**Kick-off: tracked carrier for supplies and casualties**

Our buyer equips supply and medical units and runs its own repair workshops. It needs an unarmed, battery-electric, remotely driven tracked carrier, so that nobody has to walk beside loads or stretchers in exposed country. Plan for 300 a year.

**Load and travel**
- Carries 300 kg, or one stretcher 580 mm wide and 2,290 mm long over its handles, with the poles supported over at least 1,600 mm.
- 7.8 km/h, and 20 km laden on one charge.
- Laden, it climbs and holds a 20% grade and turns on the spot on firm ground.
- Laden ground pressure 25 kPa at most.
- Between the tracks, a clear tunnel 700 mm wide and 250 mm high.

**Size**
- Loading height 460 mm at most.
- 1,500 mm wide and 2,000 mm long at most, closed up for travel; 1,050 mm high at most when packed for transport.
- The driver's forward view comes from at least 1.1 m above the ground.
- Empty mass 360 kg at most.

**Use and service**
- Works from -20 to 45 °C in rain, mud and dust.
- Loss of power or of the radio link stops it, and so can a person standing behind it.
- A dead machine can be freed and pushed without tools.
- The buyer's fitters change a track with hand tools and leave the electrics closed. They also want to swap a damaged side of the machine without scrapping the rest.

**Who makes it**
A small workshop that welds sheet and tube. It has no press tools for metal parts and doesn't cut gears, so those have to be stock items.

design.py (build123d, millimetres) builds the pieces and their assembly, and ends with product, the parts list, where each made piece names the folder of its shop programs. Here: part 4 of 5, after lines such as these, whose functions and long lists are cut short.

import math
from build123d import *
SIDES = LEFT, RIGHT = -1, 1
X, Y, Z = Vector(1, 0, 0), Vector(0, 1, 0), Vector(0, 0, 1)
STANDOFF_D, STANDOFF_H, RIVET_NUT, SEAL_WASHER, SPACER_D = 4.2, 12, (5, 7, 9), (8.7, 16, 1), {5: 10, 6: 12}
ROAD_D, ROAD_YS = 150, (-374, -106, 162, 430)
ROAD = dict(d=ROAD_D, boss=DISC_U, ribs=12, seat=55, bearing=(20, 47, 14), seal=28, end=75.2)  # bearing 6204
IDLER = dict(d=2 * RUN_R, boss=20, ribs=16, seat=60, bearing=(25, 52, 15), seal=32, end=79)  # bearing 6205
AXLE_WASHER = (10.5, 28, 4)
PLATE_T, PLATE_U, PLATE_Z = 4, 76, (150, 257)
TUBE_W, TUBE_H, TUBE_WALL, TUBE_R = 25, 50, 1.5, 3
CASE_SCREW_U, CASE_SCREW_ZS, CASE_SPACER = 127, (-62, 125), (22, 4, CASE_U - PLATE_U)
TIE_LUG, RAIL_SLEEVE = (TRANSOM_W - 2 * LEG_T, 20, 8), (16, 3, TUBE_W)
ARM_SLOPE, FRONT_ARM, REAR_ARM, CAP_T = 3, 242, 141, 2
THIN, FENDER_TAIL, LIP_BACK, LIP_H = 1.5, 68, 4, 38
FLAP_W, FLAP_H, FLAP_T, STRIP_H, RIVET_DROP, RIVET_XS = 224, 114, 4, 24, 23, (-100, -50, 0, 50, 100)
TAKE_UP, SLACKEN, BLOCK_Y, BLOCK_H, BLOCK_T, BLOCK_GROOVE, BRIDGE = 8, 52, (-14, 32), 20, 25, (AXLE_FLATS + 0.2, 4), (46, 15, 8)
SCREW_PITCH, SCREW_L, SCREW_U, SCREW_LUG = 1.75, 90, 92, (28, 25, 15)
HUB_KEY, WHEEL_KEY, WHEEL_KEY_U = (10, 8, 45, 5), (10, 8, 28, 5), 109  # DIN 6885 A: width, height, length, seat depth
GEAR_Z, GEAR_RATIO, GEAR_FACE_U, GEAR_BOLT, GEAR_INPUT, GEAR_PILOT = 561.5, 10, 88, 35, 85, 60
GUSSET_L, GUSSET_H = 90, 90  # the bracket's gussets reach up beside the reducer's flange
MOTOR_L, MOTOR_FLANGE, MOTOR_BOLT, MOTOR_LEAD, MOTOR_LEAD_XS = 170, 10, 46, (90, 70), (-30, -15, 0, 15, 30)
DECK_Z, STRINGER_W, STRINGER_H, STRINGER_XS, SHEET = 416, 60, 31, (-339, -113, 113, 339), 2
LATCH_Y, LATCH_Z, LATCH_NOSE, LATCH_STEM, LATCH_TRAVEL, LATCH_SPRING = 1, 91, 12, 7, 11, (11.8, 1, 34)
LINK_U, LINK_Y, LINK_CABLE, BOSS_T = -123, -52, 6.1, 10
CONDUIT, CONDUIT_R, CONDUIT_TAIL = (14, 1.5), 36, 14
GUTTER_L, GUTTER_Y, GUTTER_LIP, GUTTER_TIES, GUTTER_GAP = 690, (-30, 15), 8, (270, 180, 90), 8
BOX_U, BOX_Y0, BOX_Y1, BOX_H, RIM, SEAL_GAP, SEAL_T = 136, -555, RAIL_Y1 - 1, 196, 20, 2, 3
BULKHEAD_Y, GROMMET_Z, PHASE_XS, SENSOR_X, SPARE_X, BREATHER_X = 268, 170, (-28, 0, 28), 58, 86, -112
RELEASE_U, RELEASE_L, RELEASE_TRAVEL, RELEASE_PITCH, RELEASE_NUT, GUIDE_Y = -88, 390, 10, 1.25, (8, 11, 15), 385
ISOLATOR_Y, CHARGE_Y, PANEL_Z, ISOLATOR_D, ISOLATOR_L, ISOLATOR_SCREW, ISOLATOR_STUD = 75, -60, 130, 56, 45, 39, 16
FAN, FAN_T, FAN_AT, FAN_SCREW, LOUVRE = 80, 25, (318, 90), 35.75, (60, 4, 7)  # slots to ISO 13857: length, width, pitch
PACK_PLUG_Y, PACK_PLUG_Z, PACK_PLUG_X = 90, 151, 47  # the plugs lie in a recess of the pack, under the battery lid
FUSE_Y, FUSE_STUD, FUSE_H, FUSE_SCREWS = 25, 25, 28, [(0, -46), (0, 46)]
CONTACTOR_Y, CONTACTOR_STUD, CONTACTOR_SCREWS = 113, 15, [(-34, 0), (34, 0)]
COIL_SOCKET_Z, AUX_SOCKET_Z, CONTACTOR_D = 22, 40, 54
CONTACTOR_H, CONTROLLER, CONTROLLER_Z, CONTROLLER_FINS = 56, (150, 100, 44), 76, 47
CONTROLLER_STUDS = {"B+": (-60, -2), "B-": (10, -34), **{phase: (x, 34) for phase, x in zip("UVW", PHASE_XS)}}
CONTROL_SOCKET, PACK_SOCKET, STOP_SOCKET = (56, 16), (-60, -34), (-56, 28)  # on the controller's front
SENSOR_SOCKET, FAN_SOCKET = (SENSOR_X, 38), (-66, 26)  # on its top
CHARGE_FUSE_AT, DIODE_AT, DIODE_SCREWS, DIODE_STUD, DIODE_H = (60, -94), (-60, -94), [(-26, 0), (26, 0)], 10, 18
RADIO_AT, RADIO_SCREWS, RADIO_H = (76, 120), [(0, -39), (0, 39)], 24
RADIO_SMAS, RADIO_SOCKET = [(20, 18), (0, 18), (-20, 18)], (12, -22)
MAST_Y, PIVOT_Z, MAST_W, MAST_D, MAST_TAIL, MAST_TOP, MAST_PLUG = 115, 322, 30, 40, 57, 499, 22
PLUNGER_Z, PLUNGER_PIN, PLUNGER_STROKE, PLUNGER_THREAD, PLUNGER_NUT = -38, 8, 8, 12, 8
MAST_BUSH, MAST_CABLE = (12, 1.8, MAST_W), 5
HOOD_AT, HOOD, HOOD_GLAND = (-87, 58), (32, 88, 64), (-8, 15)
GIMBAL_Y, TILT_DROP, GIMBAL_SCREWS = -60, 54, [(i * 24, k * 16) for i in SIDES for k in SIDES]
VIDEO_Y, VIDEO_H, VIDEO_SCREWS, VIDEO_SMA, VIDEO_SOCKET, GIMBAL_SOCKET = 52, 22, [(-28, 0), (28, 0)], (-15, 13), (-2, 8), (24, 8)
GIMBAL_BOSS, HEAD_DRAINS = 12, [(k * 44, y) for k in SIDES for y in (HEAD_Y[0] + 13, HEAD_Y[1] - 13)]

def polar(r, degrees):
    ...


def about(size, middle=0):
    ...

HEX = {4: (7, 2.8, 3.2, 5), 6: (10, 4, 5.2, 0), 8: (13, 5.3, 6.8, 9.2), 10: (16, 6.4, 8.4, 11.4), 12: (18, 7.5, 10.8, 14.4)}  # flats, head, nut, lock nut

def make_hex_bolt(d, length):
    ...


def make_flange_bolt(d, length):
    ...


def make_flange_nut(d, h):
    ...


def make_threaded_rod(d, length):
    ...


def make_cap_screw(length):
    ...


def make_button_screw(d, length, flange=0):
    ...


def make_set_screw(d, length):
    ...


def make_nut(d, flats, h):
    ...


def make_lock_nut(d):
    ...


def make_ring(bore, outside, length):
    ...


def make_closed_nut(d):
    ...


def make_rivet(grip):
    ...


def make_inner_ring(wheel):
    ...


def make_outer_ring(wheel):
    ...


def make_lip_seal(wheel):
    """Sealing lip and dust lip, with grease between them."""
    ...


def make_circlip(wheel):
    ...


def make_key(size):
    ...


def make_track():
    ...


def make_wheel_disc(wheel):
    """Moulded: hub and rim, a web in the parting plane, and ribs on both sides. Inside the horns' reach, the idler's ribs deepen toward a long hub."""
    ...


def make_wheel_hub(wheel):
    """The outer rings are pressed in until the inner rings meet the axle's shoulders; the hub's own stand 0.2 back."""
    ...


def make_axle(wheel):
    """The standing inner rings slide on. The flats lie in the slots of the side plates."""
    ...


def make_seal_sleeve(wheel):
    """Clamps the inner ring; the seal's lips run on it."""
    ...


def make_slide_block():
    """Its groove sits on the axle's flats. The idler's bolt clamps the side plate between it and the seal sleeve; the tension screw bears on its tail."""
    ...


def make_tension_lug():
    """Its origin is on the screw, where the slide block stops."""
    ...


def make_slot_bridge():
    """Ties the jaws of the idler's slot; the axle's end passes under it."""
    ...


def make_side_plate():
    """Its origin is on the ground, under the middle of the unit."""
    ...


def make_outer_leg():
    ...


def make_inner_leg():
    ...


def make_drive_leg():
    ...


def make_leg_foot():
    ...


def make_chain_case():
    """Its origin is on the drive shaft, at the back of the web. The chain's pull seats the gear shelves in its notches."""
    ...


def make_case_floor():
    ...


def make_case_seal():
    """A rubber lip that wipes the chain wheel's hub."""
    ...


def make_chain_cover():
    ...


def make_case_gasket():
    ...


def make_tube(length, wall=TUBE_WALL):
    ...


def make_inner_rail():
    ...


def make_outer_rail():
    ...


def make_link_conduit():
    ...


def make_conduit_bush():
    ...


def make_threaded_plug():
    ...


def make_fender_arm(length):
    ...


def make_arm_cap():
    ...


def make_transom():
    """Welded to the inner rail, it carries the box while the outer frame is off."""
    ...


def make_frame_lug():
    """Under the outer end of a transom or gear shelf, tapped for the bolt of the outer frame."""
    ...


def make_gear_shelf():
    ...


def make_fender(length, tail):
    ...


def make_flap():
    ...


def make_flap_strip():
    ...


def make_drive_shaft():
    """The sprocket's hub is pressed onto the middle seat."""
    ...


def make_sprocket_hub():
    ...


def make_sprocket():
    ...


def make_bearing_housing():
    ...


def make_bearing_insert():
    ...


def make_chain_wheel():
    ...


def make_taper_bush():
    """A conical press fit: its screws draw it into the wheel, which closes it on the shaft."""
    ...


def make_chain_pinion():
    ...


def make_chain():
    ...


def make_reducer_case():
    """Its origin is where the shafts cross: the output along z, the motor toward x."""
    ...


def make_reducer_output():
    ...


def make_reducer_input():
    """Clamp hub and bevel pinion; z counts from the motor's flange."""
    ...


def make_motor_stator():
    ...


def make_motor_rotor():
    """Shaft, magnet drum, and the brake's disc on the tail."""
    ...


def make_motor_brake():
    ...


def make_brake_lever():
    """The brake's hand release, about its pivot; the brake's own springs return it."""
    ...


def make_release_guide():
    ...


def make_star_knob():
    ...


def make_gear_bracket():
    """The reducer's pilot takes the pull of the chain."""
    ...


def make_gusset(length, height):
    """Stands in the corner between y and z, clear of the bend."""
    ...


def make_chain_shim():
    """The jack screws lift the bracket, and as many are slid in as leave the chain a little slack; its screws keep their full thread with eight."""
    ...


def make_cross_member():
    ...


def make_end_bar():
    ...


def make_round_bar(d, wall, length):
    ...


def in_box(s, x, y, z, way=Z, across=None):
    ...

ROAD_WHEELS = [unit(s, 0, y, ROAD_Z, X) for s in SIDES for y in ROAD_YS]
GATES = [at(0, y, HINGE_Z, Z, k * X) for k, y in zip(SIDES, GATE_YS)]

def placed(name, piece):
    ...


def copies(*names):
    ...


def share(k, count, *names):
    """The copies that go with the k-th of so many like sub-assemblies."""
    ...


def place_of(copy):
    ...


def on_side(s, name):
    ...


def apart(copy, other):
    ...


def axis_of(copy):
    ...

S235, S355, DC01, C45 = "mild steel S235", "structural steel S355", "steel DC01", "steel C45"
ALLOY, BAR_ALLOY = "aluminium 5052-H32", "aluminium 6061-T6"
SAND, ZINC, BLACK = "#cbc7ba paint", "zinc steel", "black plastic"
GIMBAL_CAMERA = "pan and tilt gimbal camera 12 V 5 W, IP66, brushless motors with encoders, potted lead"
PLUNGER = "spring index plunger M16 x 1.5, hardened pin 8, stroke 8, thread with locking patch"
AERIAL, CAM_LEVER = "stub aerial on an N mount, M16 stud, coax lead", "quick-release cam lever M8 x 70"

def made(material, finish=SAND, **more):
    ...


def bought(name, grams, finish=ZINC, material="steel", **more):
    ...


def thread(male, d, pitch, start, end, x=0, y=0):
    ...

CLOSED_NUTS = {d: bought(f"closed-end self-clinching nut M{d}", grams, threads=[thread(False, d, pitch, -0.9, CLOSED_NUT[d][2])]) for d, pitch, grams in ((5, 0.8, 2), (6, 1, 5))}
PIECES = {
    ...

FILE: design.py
    "Plunger body": bought(PLUNGER, 22, "stainless steel", "stainless steel", threads=[thread(True, 16, 1.5, 0, -PLUNGER_THREAD)]),
    "Plunger pin": bought(PLUNGER, 24, BLACK),
    "Foot doubler": made(ALLOY),
    "Foot nut": CLOSED_NUTS[6],
    "Mast foot screw, thread lock": bought("flanged button head screw ISO 7380-2 M6 x 16", 5, threads=[thread(True, 6, 1, 0, -16)]),
    "Mast": made(S235),
    "Mast bush": made(S235),
    "Mast plate": made(S235),
    "Mast plug": made("PA12", BLACK),
    "Friction washer": bought("friction lining disc 8.4 x 34 x 2", 3, BLACK, "phenolic laminate"),
    "Clamp rod": bought(CAM_LEVER, 35, "stainless steel", "stainless steel", threads=[thread(True, 8, 1.25, 52, 70)]),
    "Clamp saddle": bought(CAM_LEVER, 3, BLACK, "PA6"),
    "Clamp lever": bought(CAM_LEVER, 45, "aluminium", "aluminium"),
    "Clamp nut": {"bought": "ISO7040 M8"},
    "Head": made(ALLOY),
    "Visor": made(ALLOY),
    "Head screw, thread lock": {"bought": "ISO7380 M5x8", "finish": ZINC},
    "Head grommet": bought("strain relief grommet 5 x 16 x 2", 2, "black rubber", "rubber EPDM"),
    "Head roof": made(ALLOY),
    "Roof nut": {"bought": "CLINCH M4"},
    "Roof screw": {"bought": "ISO7380 M4x10", "finish": ZINC},
    "Blanking cap": bought("push-in blanking cap 10", 2, "white plastic", "TPE"),
    "Video transmitter": bought("video transmitter 12 V 6 W, IP67, two camera inputs on M8 sockets, SMA socket for an outside aerial", 70, "dark grey paint", "aluminium", threads=[thread(False, 3, 0.5, 0, 7, *screw) for screw in VIDEO_SCREWS]),
    "Transmitter screw, thread lock": {"bought": "ISO7380 M3x6", "finish": ZINC},
    "Gimbal base": bought(GIMBAL_CAMERA, 40, BLACK, "aluminium", threads=[thread(False, 3, 0.5, 0, -6, *screw) for screw in GIMBAL_SCREWS]),
    "Gimbal yoke": bought(GIMBAL_CAMERA, 35, BLACK, "aluminium"),
    "Gimbal camera": bought(GIMBAL_CAMERA, 30, BLACK, "aluminium"),
    "Gimbal lens": bought(GIMBAL_CAMERA, 1, "#5a7c9c plastic", "PC"),
    "Gimbal screw, thread lock": {"bought": "ISO7380 M3x6", "finish": ZINC},
}


# Joins. Steel is MIG welded and aluminium TIG welded; weld nuts are projection welded.

def joined(kind, many, few):
    """Each of the many is joined to the one of the few that it goes with."""
    return [[copy, few[k * len(few) // len(many)], kind] for k, copy in enumerate(many)]


def crossed(these, those):
    return [[a, b, "weld"] for a in these for b in those]


def nearest(kind, many, few):
    return [[copy, min(few, key=lambda other: apart(other, copy)), kind] for copy in many]


def all_joins():
    c = copies
    inner_plates, outer_plates, boxes = c("Side plate")[::2], c("Side plate")[1::2], c("Left box", "Right box")
    rails = [rail for k in (0, 1) for rail in share(k, 2, "Inner rail", "Outer rail")]
    rail_ends = [end for k in (0, 1) for end in share(k, 2, "Inner rail", "Chain case")]
    uprights = [upright for k in (0, 1) for upright in share(k, 2, *UPRIGHTS)]
    cheeks = [cheek for k in (0, 1) for cheek in share(k, 2, *CHEEKS)]
    stringers = sorted(c("Stringer", "Outer stringer"), key=lambda copy: place_of(copy).position.X)
    lugged = [bar for k in (0, 1) for bar in share(k, 2, "Transom", "Gear shelf")]
    welds = [
        (c("Plate spacer"), inner_plates), (c("Plate spacer"), outer_plates), (c("Link conduit"), c("Inner rail")), (c("Rail sleeve"), c("Outer rail")),
        (c("Frame weld nut"), outer_plates), (c("Leg stud"), outer_plates), (c("Leg weld nut"), c("Inner leg")), (c("Inner leg"), inner_plates), (c("Drive leg"), inner_plates),
        (c("Inner leg"), c("Inner rail")), (c("Drive leg"), c("Inner rail")), (c("Threaded plug")[:12], c("Inner rail")),
        (c("Outer leg"), c("Outer rail")), (c("Leg foot"), c("Outer leg")), (c("Chain case"), c("Outer rail")), (c("Case spacer"), c("Chain case")),
        (c("Transom"), c("Inner rail")), (c("Gear shelf"), c("Inner rail")), (c("Frame lug"), lugged), (c("Transom weld nut"), c("Transom")),
        (c("Front fender arm"), rails), (c("Rear fender arm"), rail_ends), (c("Gland boss"), boxes), (c("Release guide"), boxes),
        (c("Arm cap")[::2], c("Front fender arm")), (c("Arm cap")[1::2], c("Rear fender arm")), (c("Case floor"), c("Chain case")),
        (c("Bracket gusset"), c("Gear bracket")), (c("Gate stop pin"), cheeks), (c("Plate bearer"), boxes),
        (c("Switch pocket"), boxes), (c("Pocket end"), boxes), (c("Pocket end"), c("Switch pocket")),
        (c("Foot gusset"), c("Mast foot")), (c("Plunger nut"), ["Mast lug-2"]), (c("Foot doubler"), c("Mast lid")),
        (c("Floor panel"), stringers[:-1]), (c("Floor panel"), stringers[1:]), (c("Floor rib"), c("Floor panel")), (c("Front floor rib"), c("Floor panel")),
        (c("Lashing bar"), c("Outer stringer")), (c("Cable gutter"), ["Cross member-2"]),
        (c("Deck pad"), c("Cross member")), (c("Knee"), c("Cross member")), (c("Knee"), c("Deck pad")),
        (c("Tow lug"), c("End bar")), (c("Gate stop"), c("End bar")), (cheeks, c("End bar")), (c("Threaded plug")[12:], c("Hinge tube")),
        (uprights, c("Gate sleeve")), (uprights, c("Gate rail")), (c("Rail packing"), c("Gate rail")),
        (c("Front wall"), boxes), (c("Left rear wall", "Right rear wall"), boxes), (c("Bulkhead"), boxes), (c("Rim bar"), boxes), (c("Box rib"), boxes), (c("Battery stop"), boxes),
        (c("Guard side", "Guard open side"), c("Guard roof")), (c("Guard side", "Guard open side", "Guard roof"), c("Mast lid")),
        (c("Hood side", "Hood gland side"), c("Cable hood")), (c("Hood side", "Hood gland side", "Cable hood"), c("Mast lid")),
        (c("Mast lug"), c("Mast foot")), (c("Mast bush", "Mast plate"), c("Mast")), (c("Visor"), c("Head"))]
    presses = [
        (c("Road wheel"), c("Road wheel hub")), (c("Road bearing outer ring"), c("Road wheel hub")), (c("Road wheel lip seal"), c("Road wheel hub")),
        (c("Idler wheel"), c("Idler hub")), (c("Idler bearing outer ring"), c("Idler hub")), (c("Idler lip seal"), c("Idler hub")),
        (c("Sprocket hub"), c("Drive shaft")), (c("Taper bush"), c("Drive shaft")), (c("Handle pin"), c("Latch bolt")), (c("Strap rod nut"), boxes), (c("Controller nut"), c("Bulkhead")),
        (c("Rim nut"), boxes), (c("Skirt nut"), boxes[:1]), (c("Isolator nut"), c("Switch pocket")), (c("Cover nut"), c("Front wall")), (c("Foot nut"), c("Foot doubler")),
        (c("Rim bar nut"), c("Rim bar")), (c("Bulkhead nut"), c("Bulkhead")), (c("Chain way nut"), boxes),
        (on_side(LEFT, "Unit nut") + c("Board standoff"), c("Left equipment plate")), (on_side(RIGHT, "Unit nut"), c("Right equipment plate")),
        (c("Roof nut"), c("Head")), (c("Rail cap"), c("Gate rail")), (c("Conduit bush"), c("Link conduit")), (c("Blanking cap"), c("Head roof", "Head"))]
    glues = [(c("Lid gasket"), boxes), (c("Battery mat"), boxes), *[(on_side(s, "Tie mount"), [box]) for s, box in zip(SIDES, boxes)], (c("Cover gasket"), c("Front wall")), (c("Mast plug"), c("Mast")),
             (c("Case gasket"), c("Chain cover")), (c("Case seal"), c("Chain case"))]
    snaps = [(c("Road wheel circlip"), c("Road wheel hub")), (c("Idler circlip"), c("Idler hub"))]
    return [
        *[join for kind, pairs in (("weld", welds), ("press", presses), ("glue", glues), ("snap", snaps)) for pair in pairs for join in joined(kind, *pair)],
        *crossed(stringers + c("Floor panel"), c("Cross member", "End bar")), *crossed(c("Front floor rib"), ["End bar-1", "Cross member-1"]),
        *[join for k in (0, 1) for join in crossed(c("Floor rib")[k::2], c("Cross member")[k:k + 2])],
        *nearest("weld", c("Tension lug", "Slot bridge"), c("Side plate")), *nearest("weld", c("Gate stop"), stringers), *nearest("weld", c("Latch rest"), uprights),
        *[join for k in (0, 1) for join in crossed(share(k, 2, "Gate rod"), share(k, 2, "Gate picket", *UPRIGHTS))],
        *nearest("crimp", c("Rivet nut"), c("Front fender arm", "Rear fender arm")), *joined("crimp", c("Release rivet nut"), c("Left rear wall", "Right rear wall")),
        *joined("crimp", c("Case rivet nut"), c("Chain case")), *joined("clamp", c("Reducer input"), c("Motor rotor"))]


# Bodies and joints

UPRIGHTS, UNITS, ENDS = ("Left upright", "Middle upright", "Right upright"), ("left", "right"), ("front", "rear")
CHEEKS = "Left gate cheek", "Right gate cheek"
GATE_OPEN, LEVER_OPEN, MAST_FOLD, PAN, TILT = 90, 90, 90, 135, 45
BODIES, JOINTS, COUPLES, FOLLOWERS, STOPS, SPRINGS = {"frame": []}, [], [], [], [], []


def joint(name, moving, axis, on="frame", kind="hinge", origin=None, **more):
    """A body and the joint that carries it, through the origin of its first copy."""
    BODIES[name] = moving
    JOINTS.append({"name": name, "type": kind, "on": on, "moves": name, "at": (origin or place_of(moving[0])).position, "axis": axis, **more})


def stop(name, value, *between):
    STOPS.append({"joint": name, "at": value, "between": between})

for k, side in enumerate(UNITS):
    n, drive = k + 1, f"{side} sprocket"
    joint(drive, share(k, 2, "Drive shaft", "Hub key", "Chain wheel key", "Sprocket hub", "Sprocket", "Sprocket screw, thread lock", "Flange bearing insert",
                       "Bearing set screw", "Chain wheel", "Taper bush"), X)
    joint(f"{side} pinion", share(k, 2, "Reducer output", "Chain pinion", "Pinion washer", "Pinion bolt, thread lock"), X)
    joint(f"{side} rotor", share(k, 2, "Motor rotor", "Reducer input"), Y)
    # Eight turns of the knob let the brake go, and the thread holds it so; meanwhile the lever's switch keeps the drive off
    release, turns = f"{side} brake release", RELEASE_TRAVEL * 360 / RELEASE_PITCH
    joint(release, share(k, 2, "Release rod", "Release knob, thread lock", "Release stop nut"), -Y, kind="screw", pitch=RELEASE_PITCH, range=[0, turns])
    stop(release, 0, f"Release stop nut-{n}", f"Release guide-{n}")
    stop(release, turns, f"Release knob, thread lock-{n}", f"{side.title()} rear wall-1")
    joint(f"{side} brake lever", [f"Brake lever-{n}"], SIDES[k] * Z, range=[-1, 7])
    FOLLOWERS.append({"joint": f"{side} brake lever", "between": [f"Brake lever-{n}", f"Release rod-{n}"], "toward": -1})
    tensioner = f"{side} tensioner"
    joint(tensioner, share(k, 2, "Idler axle", "Idler bearing inner ring", "Idler seal sleeve", "Slide block", "Idler bolt, thread lock"), Y, kind="slide", range=[-TAKE_UP, SLACKEN])
    stop(tensioner, -TAKE_UP, f"Slide block-{2 * n}", f"Slot bridge-{2 * n}")
    stop(tensioner, SLACKEN, f"Slide block-{2 * n}", f"Tension lug-{2 * n}")
    take_up, slacken, loosen = (mm * 360 / SCREW_PITCH for mm in (-TAKE_UP, SLACKEN, SCREW_L - SLACKEN - SCREW_LUG[2] - HEX[12][2]))
    for i, other in ((1, take_up), (2, slacken)):
        screw, nut, lug = share(2 * k + i - 1, 4, "Tension screw", "Tension lock nut", "Tension lug")
        name, lock = f"{side} tension screw {i}", f"{side} tension lock {i}"
        joint(name, [screw], Y, kind="screw", pitch=SCREW_PITCH, range=[take_up, slacken], holds_by=[nut, lug],
              after={lock: loosen, f"{side} tension lock {3 - i}": loosen, f"{side} tension screw {3 - i}": other})
        joint(lock, [nut], Y, name, "screw", pitch=SCREW_PITCH, range=[0, loosen])
        stop(lock, 0, nut, lug)
        stop(lock, loosen, nut, screw)
    FOLLOWERS.append({"joint": tensioner, "between": [f"Slide block-{2 * n}", f"Tension screw-{2 * n}"], "toward": 1})
    joint(f"{side} idler", share(k, 2, "Idler hub", "Idler wheel", "Idler circlip", "Idler bearing outer ring", "Idler lip seal"), X, tensioner)
    COUPLES += [
        {"follows": f"{side} pinion", "drive": drive, "between": [f"Chain pinion-{n}", f"Chain wheel-{n}"], "belt": f"Chain-{n}"},
        {"follows": f"{side} rotor", "drive": f"{side} pinion", "ratio": SIDES[k] * GEAR_RATIO, "between": [f"Reducer input-{n}", f"Reducer output-{n}"], "unit": True},
        {"follows": f"{side} idler", "drive": drive, "between": [f"Idler wheel-{2 * n}", f"Sprocket-{n}"], "belt": f"Track-{n}"}]
    for i in range(len(ROAD_YS)):
        name, w = f"{side} road wheel {i + 1}", k * len(ROAD_YS) + i
        joint(name, share(w, len(ROAD_WHEELS), "Road wheel hub", "Road wheel", "Road wheel circlip", "Road bearing outer ring", "Road wheel lip seal"), X)
        COUPLES.append({"follows": name, "drive": drive, "between": [f"Road wheel-{2 * w + 1}", f"Sprocket-{n}"], "belt": f"Track-{n}"})

for k, end in enumerate(ENDS):
    gate, latches = f"{end} gate", [f"{end} latch {i}" for i in (1, 2)]
    joint(gate, share(k, 2, "Gate sleeve", *UPRIGHTS, "Gate rail", "Rail cap", "Gate rod", "Gate picket", "Rail packing", "Latch spring", "Latch rest"), -SIDES[k] * X, origin=GATES[k], range=[0, GATE_OPEN],
          after={f"{latch}.slide": LATCH_TRAVEL for latch in latches}, holds_by=[f"Latch bolt-{2 * k + 1}", f"Left gate cheek-{k + 1}"])
    stop(gate, 0, f"Left upright-{k + 1}", f"Gate stop pin-{2 * k + 1}")
    stop(gate, GATE_OPEN, f"Left upright-{k + 1}", f"Gate stop-{2 * k + 1}")
    for i, latch in enumerate(latches):
        bolt, handle, pin, spring = share(2 * k + i, 4, "Latch bolt", "Latch handle", "Handle pin", "Latch spring")
        joint(latch, [bolt, handle, pin], -Vector(axis_of(bolt)), gate, "turn-slide", range={"slide": [0, LATCH_TRAVEL]}, after={f"{latch}.slide": LATCH_TRAVEL})
        stop(f"{latch}.slide", 0, handle, f"{UPRIGHTS[2 * i]}-{k + 1}")
        stop(f"{latch}.slide", LATCH_TRAVEL, bolt, f"{UPRIGHTS[2 * i]}-{k + 1}")
        SPRINGS.append({"copy": spring, "from": [gate, place_of(spring).position], "to": [latch, (place_of(spring) * Pos(0, 0, LATCH_SPRING[2])).position]})

joint("mast lever", ["Clamp lever-1"], Y, range=[0, LEVER_OPEN], holds_by=["Clamp lever-1", "Clamp saddle-1"])
# A spring inside the plunger keeps its pin in; a hand holds it out while the mast starts to fold
joint("mast plunger", ["Plunger pin-1"], X, kind="slide", range=[0, PLUNGER_STROKE], holds_by=["Plunger pin-1", "Plunger body-1"])
for stroke in (0, PLUNGER_STROKE):
    stop("mast plunger", stroke, "Plunger pin-1", "Plunger body-1")
joint("mast", [*copies("Mast", "Mast bush", "Mast plate", "Mast plug", "Head", "Visor", "Head screw, thread lock", "Head grommet", "Head roof", "Roof nut", "Roof screw",
                       "Blanking cap", "Stub aerial", "Video transmitter", "Transmitter screw, thread lock", "Gimbal base", "Gimbal screw, thread lock"), copies("Gland nut")[-1]], -X,
      range=[0, MAST_FOLD], after={"mast lever": LEVER_OPEN, "mast plunger": PLUNGER_STROKE}, holds_by=["Plunger pin-1", "Mast-1"])
stop("mast", 0, "Mast-1", "Mast foot-1")
stop("mast", MAST_FOLD, "Mast-1", "Mast foot-1")
joint("camera pan", ["Gimbal yoke-1"], Z, "mast", range=[-PAN, PAN])
joint("camera tilt", ["Gimbal camera-1", "Gimbal lens-1"], X, "camera pan", range=[-TILT, TILT])


# Order of assembly. Weldments are coated before anything is screwed or glued to them.
# Every piece with thread lock in its name goes in with medium thread lock.

def put(what, way=None, travel=100, *further):
    """further: more straight moves, on the way out."""
    step = {"put": [what] if isinstance(what, str) else what}
    return [{**step, "path": [way * travel, *further]} if further else step if way is None else {**step, "from": way, "travel": travel}]


def fit(what, travel=40, sign=1, then=()):
    """Copies that come along their own axis: one step for each direction."""
    return [step for way in dict.fromkeys(map(axis_of, what)) for step in put([copy for copy in what if axis_of(copy) == way], sign * Vector(way), travel, *then)]


def group(name, *steps):
    return [{"group": name, "steps": sum(steps, [])}]


def wheel_steps(name, k, count, hub, disc, clip, seal, kind):
    def own(piece):
        return share(k, count, piece)
    rings = zip(own(f"{kind} bearing inner ring"), own(f"{kind} bearing outer ring"))
    return group(name, put(own(hub)), fit(own(disc), 60), fit(own(clip), 15), fit(own(f"{kind} axle"), 160), *[fit(list(pair)) for pair in rings],
                 fit(own(f"{kind} seal sleeve"), 20), fit(own(seal), 20))


def unit_steps(k):
    """One track unit with its box and drive. The outer frame goes on after the endless track, and all its bolts are outside the box."""
    side, out, box = UNITS[k], SIDES[k] * X, UNITS[k].title()
    wheels = range(k * len(ROAD_YS), (k + 1) * len(ROAD_YS))

    def own(*names):
        return share(k, 2, *names)

    def half(i, name):
        return share(2 * k + i, 4, name)

    def arms(i):
        return put(half(i, "Front fender arm"), -Y) + put(half(i, "Rear fender arm"), Y) + fit(half(i, "Arm cap"))

    def plate(i):
        """The inner or the outer side plate, with the tensioner's lug and bridge."""
        hand = int(i == k)
        return put(half(i, "Side plate")) + put(half(hand, "Tension lug") + half(hand, "Slot bridge"), SIDES[hand] * X)

    return sum([
        group(f"{side} inner plate", plate(0)), group(f"{side} outer plate", plate(1), fit(own("Frame weld nut", "Leg stud"))),
        group(f"{side} inner frame", put(own("Inner rail")), fit(copies("Threaded plug")[6 * k:6 * k + 6], sign=-1), put(own("Inner leg", "Drive leg", "Link conduit"), -Z),
              fit(own("Leg weld nut"), 70), put(own("Transom", "Gear shelf"), Z), put(own("Transom weld nut", "Frame lug"), -Z, 40), arms(0),
              put(f"@{side} inner plate", out), put(own("Plate spacer"), out), put(f"@{side} outer plate", out)),
        group(f"{side} outer frame", put(own("Outer rail")), fit(own("Rail sleeve")), put(own("Outer leg"), -Z), put(own("Leg foot"), -out), put(own("Chain case"), Y),
              put(own("Case floor"), -Z), put(own("Case spacer"), -out), arms(1), fit(own("Case seal"))),
        *[wheel_steps(f"road wheel {w + 1}", w, len(ROAD_WHEELS), "Road wheel hub", "Road wheel", "Road wheel circlip", "Road wheel lip seal", "Road") for w in wheels],
        wheel_steps(f"{side} idler", k, 2, "Idler hub", "Idler wheel", "Idler circlip", "Idler lip seal", "Idler"),
        group(f"{side} drive shaft", put(own("Drive shaft")), fit(own("Hub key")), put(own("Sprocket hub"), -out, 130), put(own("Sprocket"), out, 160),
              fit(own("Sprocket screw, thread lock")), *[fit(half(i, "Flange bearing housing") + half(i, "Flange bearing insert"), 120, -1) for i in (0, 1)],
              fit(own("Bearing set screw"), 150), fit(own("Chain wheel key"))),
        *[group(f"{side} tension screw {i + 1}", put(half(i, "Tension screw")), put(half(i, "Tension lock nut"), -Y)) for i in (0, 1)],
        group(f"{side} chain cover", put(own("Chain cover")), fit(own("Case gasket")), fit(own("Chain way spacer"), sign=-1)),
        *[group(f"{side} {end} fender", put(own(f"{end.title()} fender")), fit(half(i, "Mud flap")), fit(half(i, "Flap strip")), fit(half(i, "Flap rivet"))) for i, end in enumerate(ENDS)],
        group(f"{side} pocket", put(own("Switch pocket")), fit(own("Isolator nut")), put(own("Pocket end"), Z)),
        group(f"{side} front wall", put(own("Front wall")), fit(own("Cover nut"))),
        group(f"{side} bulkhead", put(own("Bulkhead")), fit(own("Controller nut", "Bulkhead nut"))),
        group(f"{side} rim bar", put(own("Rim bar")), fit(own("Rim bar nut"))),
        group(f"{side} box", put(f"{box} box-1"), fit(own("Strap rod nut")), put(f"@{side} bulkhead", Y, 490), put(f"@{side} rim bar", -Y, 480),
              fit(own("Rim nut")[:12], 30, then=[-850 * Y]), fit(own("Rim nut")[12:], 30, then=[260 * Y]),
              put(own("Gland boss", "Release guide"), out, 40, 220 * Z), fit(on_side(SIDES[k], "Skirt nut") + own("Chain way nut"), 30, then=[60 * Z]),
              put(own("Plate bearer"), Z, 220), put(f"@{side} pocket", -out, 40, 160 * Z), put(f"@{side} front wall", -Y), put(f"{box} rear wall-1", Y),
              fit(own("Box rib")), put(own("Battery stop")[:1], Z, 20, 40 * Y, 200 * Z), put(own("Battery stop")[1:], Z, 220),
              fit(on_side(SIDES[k], "Tie mount"), 40, then=[120 * Z]),
              fit(own("Fan"), 10, then=[10 * Y - 30 * out, 160 * Z]), fit(own("Fan screw")), fit(own("Fan lock nut"), 10, then=[160 * Z]),
              fit(own("Release rivet nut")), fit(own("Link gland"), 20, then=[40 * out, 200 * Z])),
        group(f"{side} gear bracket", put(own("Gear bracket")), put(own("Bracket gusset"), -out, 200)),
        group(f"{side} gear motor", put(own("Reducer case", "Reducer output", "Reducer input")), put(own("Motor stator", "Motor rotor", "Motor brake", "Brake lever"), -Y),
              fit(own("Motor screw, thread lock"), 240), put(f"@{side} gear bracket", out, 200), fit(own("Reducer screw, thread lock"), 60)),
        group(f"{side} track unit", put(f"@{side} inner frame"), fit(own("Conduit bush")),
              *[put(f"@road wheel {w + 1}", -Z, 150) for w in wheels], fit(own("Road axle washer")), fit(own("Road axle bolt, thread lock")),
              put(f"@{side} idler", -Y, 200), *[put(half(i, "Slide block"), SIDES[i] * X) for i in (0, 1)], fit(own("Idler bolt, thread lock"), 60),
              *[put(f"@{side} tension screw {i}", Y, 75) for i in (1, 2)],
              put(f"@{side} drive shaft", -Z, 250), fit(own("Bearing bolt"), 110), fit(own("Bearing lock nut"), 20),
              put(f"@{side} box", Z), fit(own("Floor seal"), 220), fit(own("Box screw, thread lock"), 220),
              put(own("Chain shim"), Z, 5, -14 * Y, 220 * Z), put(f"@{side} gear motor", Z, 5, -16 * out - 14 * Y, 220 * Z),
              fit(own("Bracket washer", "Jack screw"), 220), fit(own("Bracket screw, thread lock"), 220),
              fit(own("Chain pinion")), fit(own("Pinion washer")), fit(own("Pinion bolt, thread lock")),  # through the chain's way in the box
              put(own("Release stop nut"), Z, 120), put(own("Release rod"), Y, 400), fit(own("Release knob, thread lock")),
              fit(own("Bulkhead grommet")), fit([*own("Breather"), f"Gland nut-{k + 1}"], 36, then=[20 * X, 60 * Z]),
              *[fit(copies("Reversing camera", "Stop button")), fit(copies("Panel nut")[2:], 34, then=[14 * Z, -8 * X, 60 * Z])] * (k == 0),
              fit(own("Motor controller"), 70, then=[200 * Z]), fit(own("Controller screw, thread lock"), 60, then=[200 * Z]),
              [{"put": own("Track"), "in_place": "wound"}],  # the slack track is slipped on from the side, and levered over the idler
              put(f"@{side} outer frame", out, 120), fit(own("Leg lock nut", "Case bolt", "Transom bolt, thread lock", "Shelf bolt, thread lock"), 80),
              fit(own("Chain wheel", "Taper bush"), 50), fit(own("Rivet nut", "Case rivet nut")),
              *[put(f"@{side} {end} fender", Z, 10, 320 * SIDES[i] * Y) for i, end in enumerate(ENDS)], fit(own("Fender screw, thread lock")),
              [{"put": own("Chain"), "in_place": "wound"}],  # the chain is closed on top of the pinion, clip outward, with a connecting link that isn't drawn
              put(f"@{side} chain cover", out), fit(own("Chain cover screw, thread lock", "Chain way screw, thread lock"))),
        group(f"{side} electrics", put(f"{box} equipment plate-1"), fit(on_side(SIDES[k], "Unit nut")), fit(own("Main fuse", "Contactor", "Charge fuse", "Charge diode")),
              *[fit(copies("Board standoff"), sign=-1), fit(copies("Vehicle board", "Converter", "Auxiliary fuse", "Radio")), fit(copies("Board screw"))] * (k == 0),
              fit(on_side(SIDES[k], "Unit screw")))], [])


def gate_steps(k):
    def own(*names):
        return share(k, 2, *names)
    return group(f"{ENDS[k]} hinge", put(own("Hinge tube")), fit(copies("Threaded plug")[12 + 2 * k:14 + 2 * k], sign=-1)) + group(
        f"{ENDS[k]} gate", put(own("Gate rail")), put(own(*UPRIGHTS), -Z), put(own("Gate sleeve"), -Z), put(own("Gate rod"), X, 760), put(own("Gate picket", "Rail packing"), -SIDES[k] * Y),
        fit(own("Latch rest"), 20), put(f"@{ENDS[k]} hinge", X, 760))


def all_steps():
    c = copies
    return sum([
        unit_steps(0), unit_steps(1), gate_steps(0), gate_steps(1),
        group("deck", put("Stringer-1"), put(c("Cross member", "End bar"), -Z), put(c("Deck pad")[::2], -X), put(c("Deck pad")[1::2], X), put(c("Knee", "Tow lug", "Gate stop", "Cable gutter"), -Z),
              put(["Stringer-2", *c("Outer stringer", "Floor rib", "Front floor rib")], Z), fit(c("Lashing bar"), 65), put(c("Floor panel"), Z), put(c(*CHEEKS), Z), fit(c("Gate stop pin"))),
        group("roof", put("Head roof-1"), fit(["Stub aerial-1", "Blanking cap-1"]), fit(c("Gland nut")[-1:])),
        group("head", put("Head-1"), put("Visor-1", -Y), *[fit(c("Roof nut")[i::2], 10, then=[-30 * SIDES[i] * Y, 40 * Z]) for i in (0, 1)],
              fit(["Blanking cap-2", "Head grommet-1"]), put("Video transmitter-1", Z, 120), fit(c("Transmitter screw, thread lock")),
              put(c("Gimbal base", "Gimbal yoke", "Gimbal camera", "Gimbal lens"), -Z), fit(c("Gimbal screw, thread lock"), 120)),
        group("mast", put("Mast-1"), put("Mast bush-1", X), put("Mast plate-1", Z), put("Mast plug-1", -Z), put("@head", Z), fit(c("Head screw, thread lock"), 120)),
        group("mast foot", put("Mast foot-1"), put(c("Mast lug"), -Y), put(c("Foot gusset"), Y), fit(c("Plunger nut"))),
        group("mast lid", put("Mast lid-1"), put("Guard roof-1", Z), put("Guard side-1", X), put("Guard open side-1", Z, 200),
              put("Cable hood-1", Z), put(c("Hood side", "Hood gland side"), Z),
              put("Foot doubler-1", -Z), fit(c("Foot nut")), put("@mast foot", Z), fit(c("Mast foot screw, thread lock")), fit(c("Puck aerial")),
              fit(c("Mast gland")), fit(["Gland nut-6"], 12, then=[-40 * Z]),
              put(c("Aerial base", "Aerial socket", "Aerial rod"), Z, 15, -100 * Y), fit(c("Gland nut")[2:5]),
              put("@mast", -Y, 120), put(c("Friction washer"), -Y, 50), put(c("Clamp rod", "Clamp saddle", "Clamp lever"), -X), fit(["Clamp nut-1"], 16),
              fit(c("Plunger body", "Plunger pin"), 30)),
        put("@deck"), put("@front gate", -Y), put("@rear gate", Y), *[put(share(k, 2, "Hinge shim"), SIDES[k] * Y) for k in (0, 1)], fit(c("Hinge bolt, thread lock")),
        *[put(share(k, 2, "Latch spring"), -SIDES[k] * Y) for k in (0, 1)], fit(c("Latch bolt"), 100), fit(c("Latch handle"), 20, -1), fit(c("Rail cap"), 20), fit(c("Handle pin")),
        put("@left track unit", -X), put("@right track unit", X), *[fit(c("Pad bolt, thread lock")[i::2], 30, then=[280 * SIDES[i] * Z]) for i in (0, 1)],
        *[put(f"@{side} electrics", Z, 40, -12 * s * X + 14 * Y, 92 * Z, 12 * s * X, 90 * Z) for s, side in zip(SIDES, UNITS)],
        fit(c("Plate screw, thread lock"), 220), fit(c("Charge socket"), 60), fit(c("Panel nut")[:2], 25, then=[120 * Z]), fit(c("Isolator"), 100, -1), fit(c("Isolator screw")),
        put(c("Battery mat", "Strap rod, thread lock"), Z, 220),
        fit(c("Cover gasket", "Lid gasket")), fit(c("Cover spacer", "Lid spacer")), fit(c("End cover")), fit(c("Cover screw")),
        put("Drive lid-1", Z), put("@mast lid", Z), fit(c("Skirt screw", "Rear lid screw")), put("@roof", Z), fit(c("Roof screw")),
        put(c("Battery"), Z, 220), put(c("Battery strap"), Z), fit(c("Strap wing nut")), put(c("Battery lid"), Z), fit(c("Battery lid screw"))], [])


# Wiring
# 51.2 V, 61 A (107 A peak), one rail in each box: battery, 125 A fuse, isolator, contactor, motor controller.
# 12 V, 2.5 A: from the left rail through the 3 A fuse and the converter to the vehicle board, which feeds coils, radio, cameras and video transmitter.
# Charging, 15 A: socket, blocking diode, 20 A fuse, pack. The socket's pins are dead without a charger.
# Each pack tells its controller by CAN what it can take back. It warms itself above 5 C before a run, and charging ends at 95%, so that there is room to brake.
# Motors: three phase leads from their controller. Hall sensors and thermistor: the sensor lead to the same controller.
# Fans of the motor bays: 48 V, 0.1 A, from the fan output of each controller. They blow through its fins, then over the motor.
# Controllers: CAN from J2 (left) and J3 (right, by the link, which parts at a plug pair under the deck and carries no core that could bridge the stop button).
# Stop button: on J3, in the feed of both contactor coils. One auxiliary contact of each contactor lies in its brake's coil, 48 V 0.5 A, the other
# with the hand release's switch in the controller's enable loop: when the contactors drop, the drives are off and the brakes close, whatever the software does.
# The varistor across each coil, inside the brake, takes the coil's energy when that contact opens.
# Radio: J4. Video transmitter and gimbal: J5, up the mast. Reversing camera: J6. The fine cores on J5 and J6 have a 1.5 A fuse of their own.

DRIVE_NETS = ["CANH", "CANL", "GND", "COIL_FEED", "COIL_RETURN"]
BOARD_PLUGS = {"J1": ["VIN", "GND"], "J2": DRIVE_NETS, "J3": [*DRIVE_NETS, "+12V", "COIL_FEED"], "J4": ["+12V", "GND", "RADIO_TX", "RADIO_RX"],
               "J5": ["CAMERA_FEED", "GND", "GIMBAL_TX", "GIMBAL_RX", "VIDEO", "GND"], "J6": ["CAMERA_FEED", "GND", "VIDEO"]}
SENSOR_NETS, PACK_NETS = ["+5V", "HALL_GND", "HALL_A", "HALL_B", "HALL_C", "THERMISTOR"], ["PACK_CANH", "PACK_CANL", "PACK_GND", "PACK_WAKE"]
STOP_WIRES = [("BRAKE_FEED", "drive.1", "contacts.1"), ("BRAKE+", "contacts.2", "brake.1"), ("BRAKE-", "brake.2", "drive.2"),
              ("ENABLE_FEED", "drive.3", "contacts.3"), ("ENABLE_LOOP", "contacts.4", "brake.3"), ("ENABLE", "brake.4", "drive.4")]
COLOURS = ["white", "brown", "green", "yellow", "grey", "pink", "blue", "red"]  # DIN 47100
AMPS, NET_AMPS = 61, {"+12V": 1, "CAMERA_FEED": 1, "GND": 1, "COIL_FEED": 1, "COIL_RETURN": 0.5, "BRAKE_FEED": 0.5, "BRAKE+": 0.5, "BRAKE-": 0.5}
PLUS, MINUS, LUG, TIE_OFF = "25 mm2 red silicone", "25 mm2 black silicone", 2.5, 8.5
CHARGE_PLUS, CHARGE_MINUS = "AWG12 red silicone", "AWG12 black silicone"
WIRED = "Isolator screw-3"  # the boxes are wired once plates and isolators are in
HARNESSES = []


def spot(s, x, y, z):
    return in_box(s, x, y, z).position


def on_piece(copy, x, y, z):
    return (place_of(copy) * Pos(x, y, z)).position


def wire_end(copy, by, point, out, **more):
    """point: in the copy's own coordinates."""
    return {"on": copy, "by": by, "at": on_piece(copy, *point), "out": out, **more}


def board_plug(ref, **more):
    return {"board": "Vehicle board-1", "ref": ref, **more}


def grip(copy, z=18):
    return {"by": copy, "at": on_piece(copy, 0, 0, z), "along": axis_of(copy)}


def ties(s):
    return {f"tie {i + 1}": {"tie": mount, "at": on_piece(mount, 0, 0, TIE_OFF), "along": Y} for i, mount in enumerate(on_side(s, "Tie mount"))}


def through(s, x):
    """Both mouths of a grommet in the bulkhead."""
    return [spot(s, x, y, GROMMET_Z) for y in about(12, BULKHEAD_Y)]


def cores(nets):
    return [[net, str(i + 1), str(i + 1), COLOURS[i], NET_AMPS.get(net, 0.1)] for i, net in enumerate(nets)]


def wires(nets, a, b, size, first=1):
    """Pins first and onward of a, to pins 1 and onward of b."""
    return [[net, f"{a}.{first + i}", f"{b}.{i + 1}", f"{size} {COLOURS[first + i - 1]}", NET_AMPS.get(net, 0.1)] for i, net in enumerate(nets)]


def harness(name, ends, runs, after=WIRED, **more):
    HARNESSES.append({"name": name, "after": after, "ends": ends, "runs": runs, **more})


def single(name, net, size, a, way, b, amps=AMPS):
    harness(name, {"a": a, "b": b}, [["a", *way, "b"]], wires=[[net, "a.1", "b.1", size, amps]])


def coax(name, a, way, aerial, after):
    harness(name, {"a": a, "b": wire_end(aerial, "lead", (0, 0, -10), -Z)}, [["a", *way, "b"]], after, cables=[{"kind": "RG178 coax", "d": 1.8, "from": "a", "to": "b"}])


def contactor_plug(n, by, z):
    return wire_end(f"Contactor-{n}", by, (0, CONTACTOR_D / 2 + 1, z), Y, row=X, fitted_in_place=True)


def drive_ends(n):
    return {"can": wire_end(f"Motor controller-{n}", "JST XH 3", (*CONTROL_SOCKET, CONTROLLER[2]), -Y, row=X),
            "coil": contactor_plug(n, "Micro-Fit 2", COIL_SOCKET_Z)}


def top_plug(controller, by, point):
    return wire_end(controller, by, (point[0], CONTROLLER[1] / 2, point[1]), Z, row=X, fitted_in_place=True)


def link(k, ends, runs, loose, cables=()):
    """One half of the link: from the plug pair along the gutter and up the conduit, with what goes on from there in the box."""
    s, gland, conduit = SIDES[k], f"Link gland-{k + 1}", f"Link conduit-{k + 1}"
    holds = {f"gutter {i + 1}": {"tie": "Cable gutter-1", "at": on_piece("Cable gutter-1", s * x, 0, LINK_CABLE / 2 + 0.3), "along": X} for i, x in enumerate(GUTTER_TIES)}
    elbow = [on_piece(conduit, CONDUIT_R - x, 0, -TUBE_H - z) for x, z in (polar(CONDUIT_R, angle) for angle in (0, 30, 60, 90))]
    plug = {"by": "M12 5", "at": on_piece("Cable gutter-1", 0, 0, 8), "out": s * X, "mates": f"{UNITS[1 - k].title()} link.plug"}
    harness(f"{UNITS[k].title()} link", {"plug": plug, "strip": {"by": "strip", "at": on_piece(gland, 0, 0, 36), "along": Z}, **ends},
            [["strip", 21, "gland", 240, *elbow, "gutter 1", 91, "gutter 2", 91, "gutter 3", 51, "plug"], *runs], holds={"gland": grip(gland, 15), **holds, **ties(s)}, wires=loose,
            cables=[{"kind": "5x0.34 screened cable", "d": LINK_CABLE, "from": "plug", "to": "strip", "cores": cores(DRIVE_NETS)}, *cables])


for k, s in enumerate(SIDES):
    n, side = k + 1, UNITS[k].title()
    battery, controller, motor = f"Battery-{n}", f"Motor controller-{n}", f"Motor stator-{n}"
    fuse = [wire_end(f"Main fuse-{n}", "ring M8", (0, i * FUSE_STUD, FUSE_H), out, row=Z) for i, out in zip(SIDES, (-Y, s * X))]
    isolator = [wire_end(f"Isolator-{n}", "ring M8", (i * ISOLATOR_STUD, 0, ISOLATOR_L), -Z, row=-s * X) for i in SIDES]
    contactor = [wire_end(f"Contactor-{n}", "ring M8", (0, i * CONTACTOR_STUD, CONTACTOR_H), out, row=Z) for i, out in zip(SIDES, (s * X, Y))]
    studs = {name: wire_end(controller, "ring M6", (*point, CONTROLLER[2]), {"B+": X, "B-": -X}.get(name, Z), row=-Y, fitted_in_place=name in "UVW") for name, point in CONTROLLER_STUDS.items()}
    brake, *phases, sensors = [wire_end(motor, "lead", (-x, MOTOR_LEAD[1], -MOTOR_LEAD[0]), -Y) for x in MOTOR_LEAD_XS]
    data, power, charge = [wire_end(battery, by, (i * PACK_PLUG_X, PACK_PLUG_Y, PACK_PLUG_Z), Y, row=-X, after=battery) for i, by in ((-1, "Micro-Fit 2x2"), (0, "SB175"), (1, "XT60"))]
    anode, cathode = [wire_end(f"Charge diode-{n}", "ring M4", (i * DIODE_STUD, 0, DIODE_H), out, row=Z) for i, out in zip(SIDES, (-Y, X))]
    harness(f"{side} battery lead", {"pack": power, "fuse": fuse[0], "minus": studs["B-"], "data": data, "drive": wire_end(controller, "JST XH 4", (*PACK_SOCKET, CONTROLLER[2]), -Y, row=X)},
            [["pack", 230, "fuse"], ["pack", 225, "front"], ["data", 285, "front"], {"via": ["front", 165, "rear"], "cover": "ties"}, ["rear", 97, "minus"], ["rear", 80, "drive"]],
            holds={"front": {"at": spot(s, -32, -10, 62), "along": Y}, "rear": {"at": spot(s, -46, 145, 44), "along": Y}},
            wires=[["PACK+", "pack.1", "fuse.1", PLUS, AMPS], ["B-", "pack.2", "minus.1", MINUS, AMPS]],
            cables=[{"kind": "4x0.14 screened cable", "d": 4.3, "from": "data", "to": "drive", "cores": cores(PACK_NETS)}])
    single(f"{side} fuse lead", "FUSED+", PLUS, fuse[1], [100], isolator[0])
    single(f"{side} isolator lead", "ISOLATED+", PLUS, isolator[1], [76], contactor[0])
    single(f"{side} contactor lead", "B+", PLUS, contactor[1], [105], studs["B+"])
    for phase, x, lead in zip("UVW", PHASE_XS, phases):
        single(f"{side} phase {phase}", phase, "16 mm2 orange silicone", studs[phase], [280, *through(s, x)], lead)
    harness(f"{side} sensor lead", {"a": top_plug(controller, "Micro-Fit 2x3", SENSOR_SOCKET), "b": sensors}, [["a", 265, *through(s, SENSOR_X), "b"]],
            cables=[{"kind": "6x0.14 screened cable", "d": 5, "from": "a", "to": "b", "cores": cores(SENSOR_NETS)}])
    harness(f"{side} brake and enable lead", {"drive": wire_end(controller, "Micro-Fit 2x2", (*STOP_SOCKET, CONTROLLER[2]), -Y, row=X, fitted_in_place=True),
                                              "contacts": contactor_plug(n, "Micro-Fit 2x2", AUX_SOCKET_Z), "brake": brake},
            [["drive", 37, "fork"], {"via": ["contacts", 115, "fork", 295, *through(s, -SENSOR_X), "brake"], "cover": "sleeve"}], holds={"fork": {"at": spot(s, -54, 190, 128), "along": Z}},
            wires=[[net, a, b, f"AWG22 {colour}", NET_AMPS.get(net, 0.1)] for (net, a, b), colour in zip(STOP_WIRES, COLOURS)])
    harness(f"{side} fan lead", {"a": top_plug(controller, "JST XH 2", FAN_SOCKET), "b": wire_end(f"Fan-{n}", "lead", (10, -s * FAN / 2, FAN_T - 5), Z, row=Y, pitch=2)},
            [{"via": ["a", (150, 300)[k], *through(s, -SPARE_X), *[spot(s, 0, 305, 150)] * k, "b"], "cover": "sleeve"}], wires=wires(["FAN+", "FAN-"], "a", "b", "AWG22"))
    harness(f"{side} charge lead", {"pack": charge, "fuse": wire_end(f"Charge fuse-{n}", "lead", (0, 0, 30), Z), "diode": anode,
                                    "inlet": wire_end(f"Charge socket-{n}", "solder", (0, 0, -18), -s * X, row=Y, pitch=7)},
            [["pack", 215, "fuse"], ["pack", (260, 210)[k], "inlet"], ["inlet", (140, 230)[k], "diode"]],
            wires=[["CHARGE+", "pack.1", "fuse.1", CHARGE_PLUS, 15], ["CHARGE-", "pack.2", "inlet.2", CHARGE_MINUS, 15], ["CHARGER+", "inlet.1", "diode.1", CHARGE_PLUS, 15]])
    single(f"{side} diode lead", "DIODE+", CHARGE_PLUS, cathode, [95], wire_end(f"Charge fuse-{n}", "lead", (-8, 0, 20), -X), 15)

harness("Auxiliary feed",
        {"plus": wire_end("Isolator-1", "ring M8", (ISOLATOR_STUD, 0, ISOLATOR_L + LUG), Y, row=X), "fuse": wire_end("Auxiliary fuse-1", "lead", (0, 0, 30), Z)},
        [["plus", 110, "fuse"]], wires=[["ISOLATED+", "plus.1", "fuse.1", "1.5 mm2 red", 0.7]])
single("Converter plus", "AUX+", "AWG18 red", wire_end("Auxiliary fuse-1", "lead", (0, -15, 14), -Y), [110], wire_end("Converter-1", "lead", (-13, 37, 14), Y), 0.7)
single("Converter minus", "B-", "AWG18 black", wire_end("Motor controller-1", "ring M6", (*CONTROLLER_STUDS["B-"], CONTROLLER[2] + LUG), (-X - Z).normalized(), row=-Y),
       [235, spot(LEFT, -40, 180, 23), spot(LEFT, -54, 110, 23)], wire_end("Converter-1", "lead", (8, 37, 14), Y), 0.7)
harness("Board supply", {"a": wire_end("Converter-1", "lead", (25, -25, 10), X, row=Y, pitch=4), "b": board_plug("J1")}, [["a", 125, spot(LEFT, 5, -45, 26), spot(LEFT, 30, -40, 58), "b"]],
        wires=[["VIN", "a.1", "b.1", "AWG18 red", 2.5], ["GND", "a.2", "b.2", "AWG18 black", 2.5]])
harness("Left drive", {"board": board_plug("J2"), **drive_ends(1)}, [["board", 70, "fork"], {"via": ["fork", 140, "can"], "cover": "twisted"}, ["fork", 130, "coil"]],
        holds={"fork": {"at": spot(LEFT, 66, 84, 88), "along": Y}},
        wires=wires(DRIVE_NETS[:3], "board", "can", "AWG22") + wires(DRIVE_NETS[3:], "board", "coil", "AWG22", 4))
link(0, {"board": board_plug("J3", fitted_in_place=True), "stop": wire_end("Stop button-1", "screw", (0, 0, -34), -Y, row=X, pitch=8),
         "video": board_plug("J6", fitted_in_place=True, keyed="red housing"), "camera": wire_end("Reversing camera-1", "M8 3", (0, 0, -24), -Y, fitted_in_place=True)},
     [["board", 65, "strip"], {"via": ["board", 165, "tie 1", 85, "tie 2"], "cover": "twisted"}, ["video", 165, "tie 2"],
      {"via": ["tie 2", 95, "tie 3", 220, *through(LEFT, SPARE_X), "tie 4", 120, "tie 5", 105, "tie 6"], "cover": "sleeve"}, ["tie 6", 85, "camera"], {"via": ["tie 6", 125, "stop"], "cover": "twisted"}],
     [*wires(DRIVE_NETS, "board", "strip", "0.34 mm2"), *wires(BOARD_PLUGS["J3"][5:], "board", "stop", "0.34 mm2", 6)],
     [{"kind": "3x0.14 screened cable", "d": 4, "from": "video", "to": "camera", "cores": cores(BOARD_PLUGS["J6"])}])
link(1, {name: {**end, "fitted_in_place": True} for name, end in drive_ends(2).items()},
     [{"via": ["strip", 145, "tie 1", 85, "tie 2"], "cover": "braid"}, {"via": ["tie 2", 255, "can"], "cover": "twisted"}, ["tie 2", 230, "coil"]],
     [*wires(DRIVE_NETS[:3], "strip", "can", "0.34 mm2"), *wires(DRIVE_NETS[3:], "strip", "coil", "0.34 mm2", 4)])
harness("Radio lead", {"board": board_plug("J4"), "radio": wire_end("Radio-1", "JST XH 4", (*RADIO_SOCKET, RADIO_H), Z, row=X)}, [["board", 85, "radio"]],
        wires=wires(BOARD_PLUGS["J4"], "board", "radio", "AWG24"))
for name, aerial, point, way in zip(("Command", "GNSS", "LTE"), copies("Aerial base", "Puck aerial"), RADIO_SMAS, (330, 370, 380)):
    coax(f"{name} aerial lead", wire_end("Radio-1", "SMA", (*point, RADIO_H), Z, keyed="coloured sleeves"), [way], aerial, WIRED)
# Folding the mast bends the loop at its foot on a radius of about four diameters.
harness("Mast cable",
        {"board": board_plug("J5", fitted_in_place=True, after="@mast lid"), "strip": {"by": "strip", "at": on_piece("Mast gland-1", 0, 0, -6), "along": -X},
         "video": wire_end("Video transmitter-1", "M8 6", (*VIDEO_SOCKET, VIDEO_H), Z, fitted_in_place=True)},
        [{"via": ["board", 300, spot(LEFT, -30, 25, 165), on_piece("Cable hood-1", 0, HOOD_GLAND[0], -2), "strip"], "cover": "twisted"},
         ["strip", 24, "gland", 240, on_piece("Mast foot-1", 15, -100, 30), "plug", 582, on_piece("Mast-1", 0, -11, 0), "head", 170, "video"]], "Clamp nut-1",
        holds={"gland": grip("Mast gland-1"), "plug": grip("Mast plug-1", 5.5 - MAST_PLUG), "head": grip("Head grommet-1", SHEET / 2)},
        wires=wires(BOARD_PLUGS["J5"], "strip", "board", "0.14 mm2"),
        cables=[{"kind": "6x0.14 screened robot cable", "d": MAST_CABLE, "from": "strip", "to": "video", "cores": cores(BOARD_PLUGS["J5"])}])
harness("Gimbal lead", {"video": wire_end("Video transmitter-1", "M8 5", (*GIMBAL_SOCKET, VIDEO_H), Z), "gimbal": wire_end("Gimbal base-1", "lead", (0, 0, GIMBAL_BOSS), Z)},
        [["video", 180, on_piece("Head-1", 22, 0, 80), "gimbal"]], "Gimbal screw, thread lock-1",
        cables=[{"kind": "5x0.14 cable", "d": 4, "from": "video", "to": "gimbal", "cores": cores(BOARD_PLUGS["J5"][:5])}])
coax("Video aerial lead", wire_end("Video transmitter-1", "SMA", (VIDEO_SMA[0], -16, VIDEO_SMA[1]), -Y), [140], "Stub aerial-1", "Rear lid screw-1")


if __name__ == "__main__":
    assembly = Compound(children=[
        *placed("Side plate", make_side_plate()),  # Side plate
        *placed("Plate spacer", make_tube(2 * (PLATE_U - PLATE_T))),  # Plate spacer
        *placed("Inner leg", make_inner_leg()),  # Inner leg
        *placed("Outer leg", make_outer_leg()),  # Outer leg
        *placed("Drive leg", make_drive_leg()),  # Drive leg
        *placed("Leg foot", make_leg_foot()),  # Leg foot
        *placed("Chain case", make_chain_case()),  # Chain case
        *placed("Case floor", make_case_floor()),  # Case floor
        *placed("Case spacer", make_round_bar(*CASE_SPACER)),  # Case spacer
        *placed("Inner rail", make_inner_rail()),  # Inner rail
        *placed("Outer rail", make_outer_rail()),  # Outer rail
        *placed("Threaded plug", make_threaded_plug()),  # Threaded plug
        *placed("Rail sleeve", make_round_bar(*RAIL_SLEEVE)),  # Rail sleeve
        *placed("Link conduit", make_link_conduit()),  # Link conduit
        *placed("Conduit bush", make_conduit_bush()),  # Conduit bush
        *placed("Transom", make_transom()),  # Transom
        *placed("Transom weld nut", make_nut(8, 14, 6.5)),  # Transom weld nut
        *placed("Gear shelf", make_gear_shelf()),  # Gear shelf
        *placed("Frame lug", make_frame_lug()),  # Frame lug
        *placed("Front fender arm", make_fender_arm(FRONT_ARM)),  # Front fender arm
        *placed("Rear fender arm", make_fender_arm(REAR_ARM)),  # Rear fender arm
        *placed("Arm cap", make_arm_cap()),  # Arm cap
        *placed("Frame weld nut", make_nut(10, 17, 8)),  # Frame weld nut
        *placed("Leg weld nut", make_nut(10, 17, 8)),  # Leg weld nut
        *placed("Leg stud", make_threaded_rod(10, 25)),  # Leg stud
        *placed("Leg lock nut", make_flange_nut(10, 11.4)),  # Leg lock nut
        *placed("Case bolt", make_flange_bolt(10, 50)),  # Case bolt
        *placed("Transom bolt, thread lock", make_flange_bolt(8, 35)),  # Transom bolt, thread lock
        *placed("Shelf bolt, thread lock", make_flange_bolt(8, 12)),  # Shelf bolt, thread lock
        *placed("Track", make_track()),  # Track
        *placed("Road wheel hub", make_wheel_hub(ROAD)),  # Road wheel hub
        *placed("Road wheel", make_wheel_disc(ROAD)),  # Road wheel
        *placed("Road wheel circlip", make_circlip(ROAD)),  # Road wheel circlip
        *placed("Road axle", make_axle(ROAD)),  # Road axle
        *placed("Road bearing inner ring", make_inner_ring(ROAD)),  # Road bearing inner ring
        *placed("Road bearing outer ring", make_outer_ring(ROAD)),  # Road bearing outer ring
        *placed("Road seal sleeve", make_seal_sleeve(ROAD)),  # Road seal sleeve
        *placed("Road wheel lip seal", make_lip_seal(ROAD)),  # Road wheel lip seal
        *placed("Road axle washer", make_ring(*AXLE_WASHER)),  # Road axle washer
        *placed("Road axle bolt, thread lock", make_hex_bolt(10, 20)),  # Road axle bolt, thread lock
        *placed("Idler hub", make_wheel_hub(IDLER)),  # Idler hub
        *placed("Idler wheel", make_wheel_disc(IDLER)),  # Idler wheel
        *placed("Idler circlip", make_circlip(IDLER)),  # Idler circlip
        *placed("Idler axle", make_axle(IDLER)),  # Idler axle
        *placed("Idler bearing inner ring", make_inner_ring(IDLER)),  # Idler bearing inner ring
        *placed("Idler bearing outer ring", make_outer_ring(IDLER)),  # Idler bearing outer ring
        *placed("Idler seal sleeve", make_seal_sleeve(IDLER)),  # Idler seal sleeve
        *placed("Idler lip seal", make_lip_seal(IDLER)),  # Idler lip seal
        *placed("Slide block", make_slide_block()),  # Slide block
        *placed("Idler bolt, thread lock", make_hex_bolt(10, 40)),  # Idler bolt, thread lock
        *placed("Slot bridge", make_slot_bridge()),  # Slot bridge
        *placed("Tension lug", make_tension_lug()),  # Tension lug
        *placed("Tension screw", make_hex_bolt(12, SCREW_L)),  # Tension screw
        *placed("Tension lock nut", make_nut(12, 18, 10.8)),  # Tension lock nut
        *placed("Drive shaft", make_drive_shaft()),  # Drive shaft
        *placed("Hub key", make_key(HUB_KEY)),  # Hub key
        *placed("Chain wheel key", make_key(WHEEL_KEY)),  # Chain wheel key
        *placed("Sprocket hub", make_sprocket_hub()),  # Sprocket hub
        *placed("Sprocket", make_sprocket()),  # Sprocket
        *placed("Sprocket screw, thread lock", make_cap_screw(25)),  # Sprocket screw, thread lock
        *placed("Flange bearing housing", make_bearing_housing()),  # Flange bearing housing
        *placed("Flange bearing insert", make_bearing_insert()),  # Flange bearing insert
        *placed("Bearing set screw", make_set_screw(6, 6)),  # Bearing set screw
        *placed("Bearing bolt", make_hex_bolt(12, 35)),  # Bearing bolt
        *placed("Bearing lock nut", make_lock_nut(12)),  # Bearing lock nut
        *placed("Chain wheel", make_chain_wheel()),  # Chain wheel
        *placed("Taper bush", make_taper_bush()),  # Taper bush
        *placed("Chain", make_chain()),  # Chain
        *placed("Chain cover", make_chain_cover()),  # Chain cover
        *placed("Case gasket", make_case_gasket()),  # Case gasket
        *placed("Case seal", make_case_seal()),  # Case seal
        *placed("Chain cover screw, thread lock", make_button_screw(5, 10)),  # Chain cover screw, thread lock
        *placed("Chain way nut", make_closed_nut(5)),  # Chain way nut

        *placed("Chain way spacer", make_ring(5.3, SPACER_D[5], SEAL_GAP)),  # Chain way spacer
        *placed("Chain way screw, thread lock", make_button_screw(5, 10)),  # Chain way screw, thread lock
        *placed("Case rivet nut", make_ring(*RIVET_NUT)),  # Case rivet nut
        *placed("Chain pinion", make_chain_pinion()),  # Chain pinion
        *placed("Pinion washer", make_ring(9, 28, 3)),  # Pinion washer
        *placed("Pinion bolt, thread lock", make_hex_bolt(8, 20)),  # Pinion bolt, thread lock
        *placed("Reducer case", make_reducer_case()),  # Reducer case
        *placed("Reducer output", make_reducer_output()),  # Reducer output
        *placed("Reducer input", make_reducer_input()),  # Reducer input
        *placed("Motor stator", make_motor_stator()),  # Motor stator
        *placed("Motor rotor", make_motor_rotor()),  # Motor rotor
        *placed("Motor brake", make_motor_brake()),  # Motor brake
        *placed("Brake lever", make_brake_lever()),  # Brake lever
        *placed("Release rod", make_threaded_rod(8, RELEASE_L)),  # Release rod
        *placed("Release knob, thread lock", make_star_knob()),  # Release knob, thread lock
        *placed("Release stop nut", make_lock_nut(8)),  # Release stop nut
        *placed("Release guide", make_release_guide()),  # Release guide
        *placed("Release rivet nut", make_ring(*RELEASE_NUT)),  # Release rivet nut
        *placed("Motor screw, thread lock", make_cap_screw(20)),  # Motor screw, thread lock
        *placed("Gear bracket", make_gear_bracket()),  # Gear bracket
        *placed("Bracket gusset", make_gusset(GUSSET_L, GUSSET_H)),  # Bracket gusset
        *placed("Chain shim", make_chain_shim()),  # Chain shim
        *placed("Reducer screw, thread lock", make_cap_screw(16)),  # Reducer screw, thread lock
        *placed("Bracket washer", make_ring(8.4, 16, 1.6)),  # Bracket washer
        *placed("Bracket screw, thread lock", make_cap_screw(25)),  # Bracket screw, thread lock
        *placed("Jack screw", make_set_screw(8, 20)),  # Jack screw
        *placed("Front fender", make_fender(FRONT_ARM, FENDER_TAIL)),  # Front fender
        *placed("Rear fender", make_fender(REAR_ARM, 0)),  # Rear fender
        *placed("Mud flap", make_flap()),  # Mud flap
        *placed("Flap strip", make_flap_strip()),  # Flap strip
        *placed("Flap rivet", make_rivet(THIN + FLAP_T + SHEET)),  # Flap rivet
        *placed("Rivet nut", make_ring(*RIVET_NUT)),  # Rivet nut
        *placed("Fender screw, thread lock", make_button_screw(5, 12)),  # Fender screw, thread lock
        *placed("Cross member", make_cross_member()),  # Cross member
        *placed("End bar", make_end_bar()),  # End bar
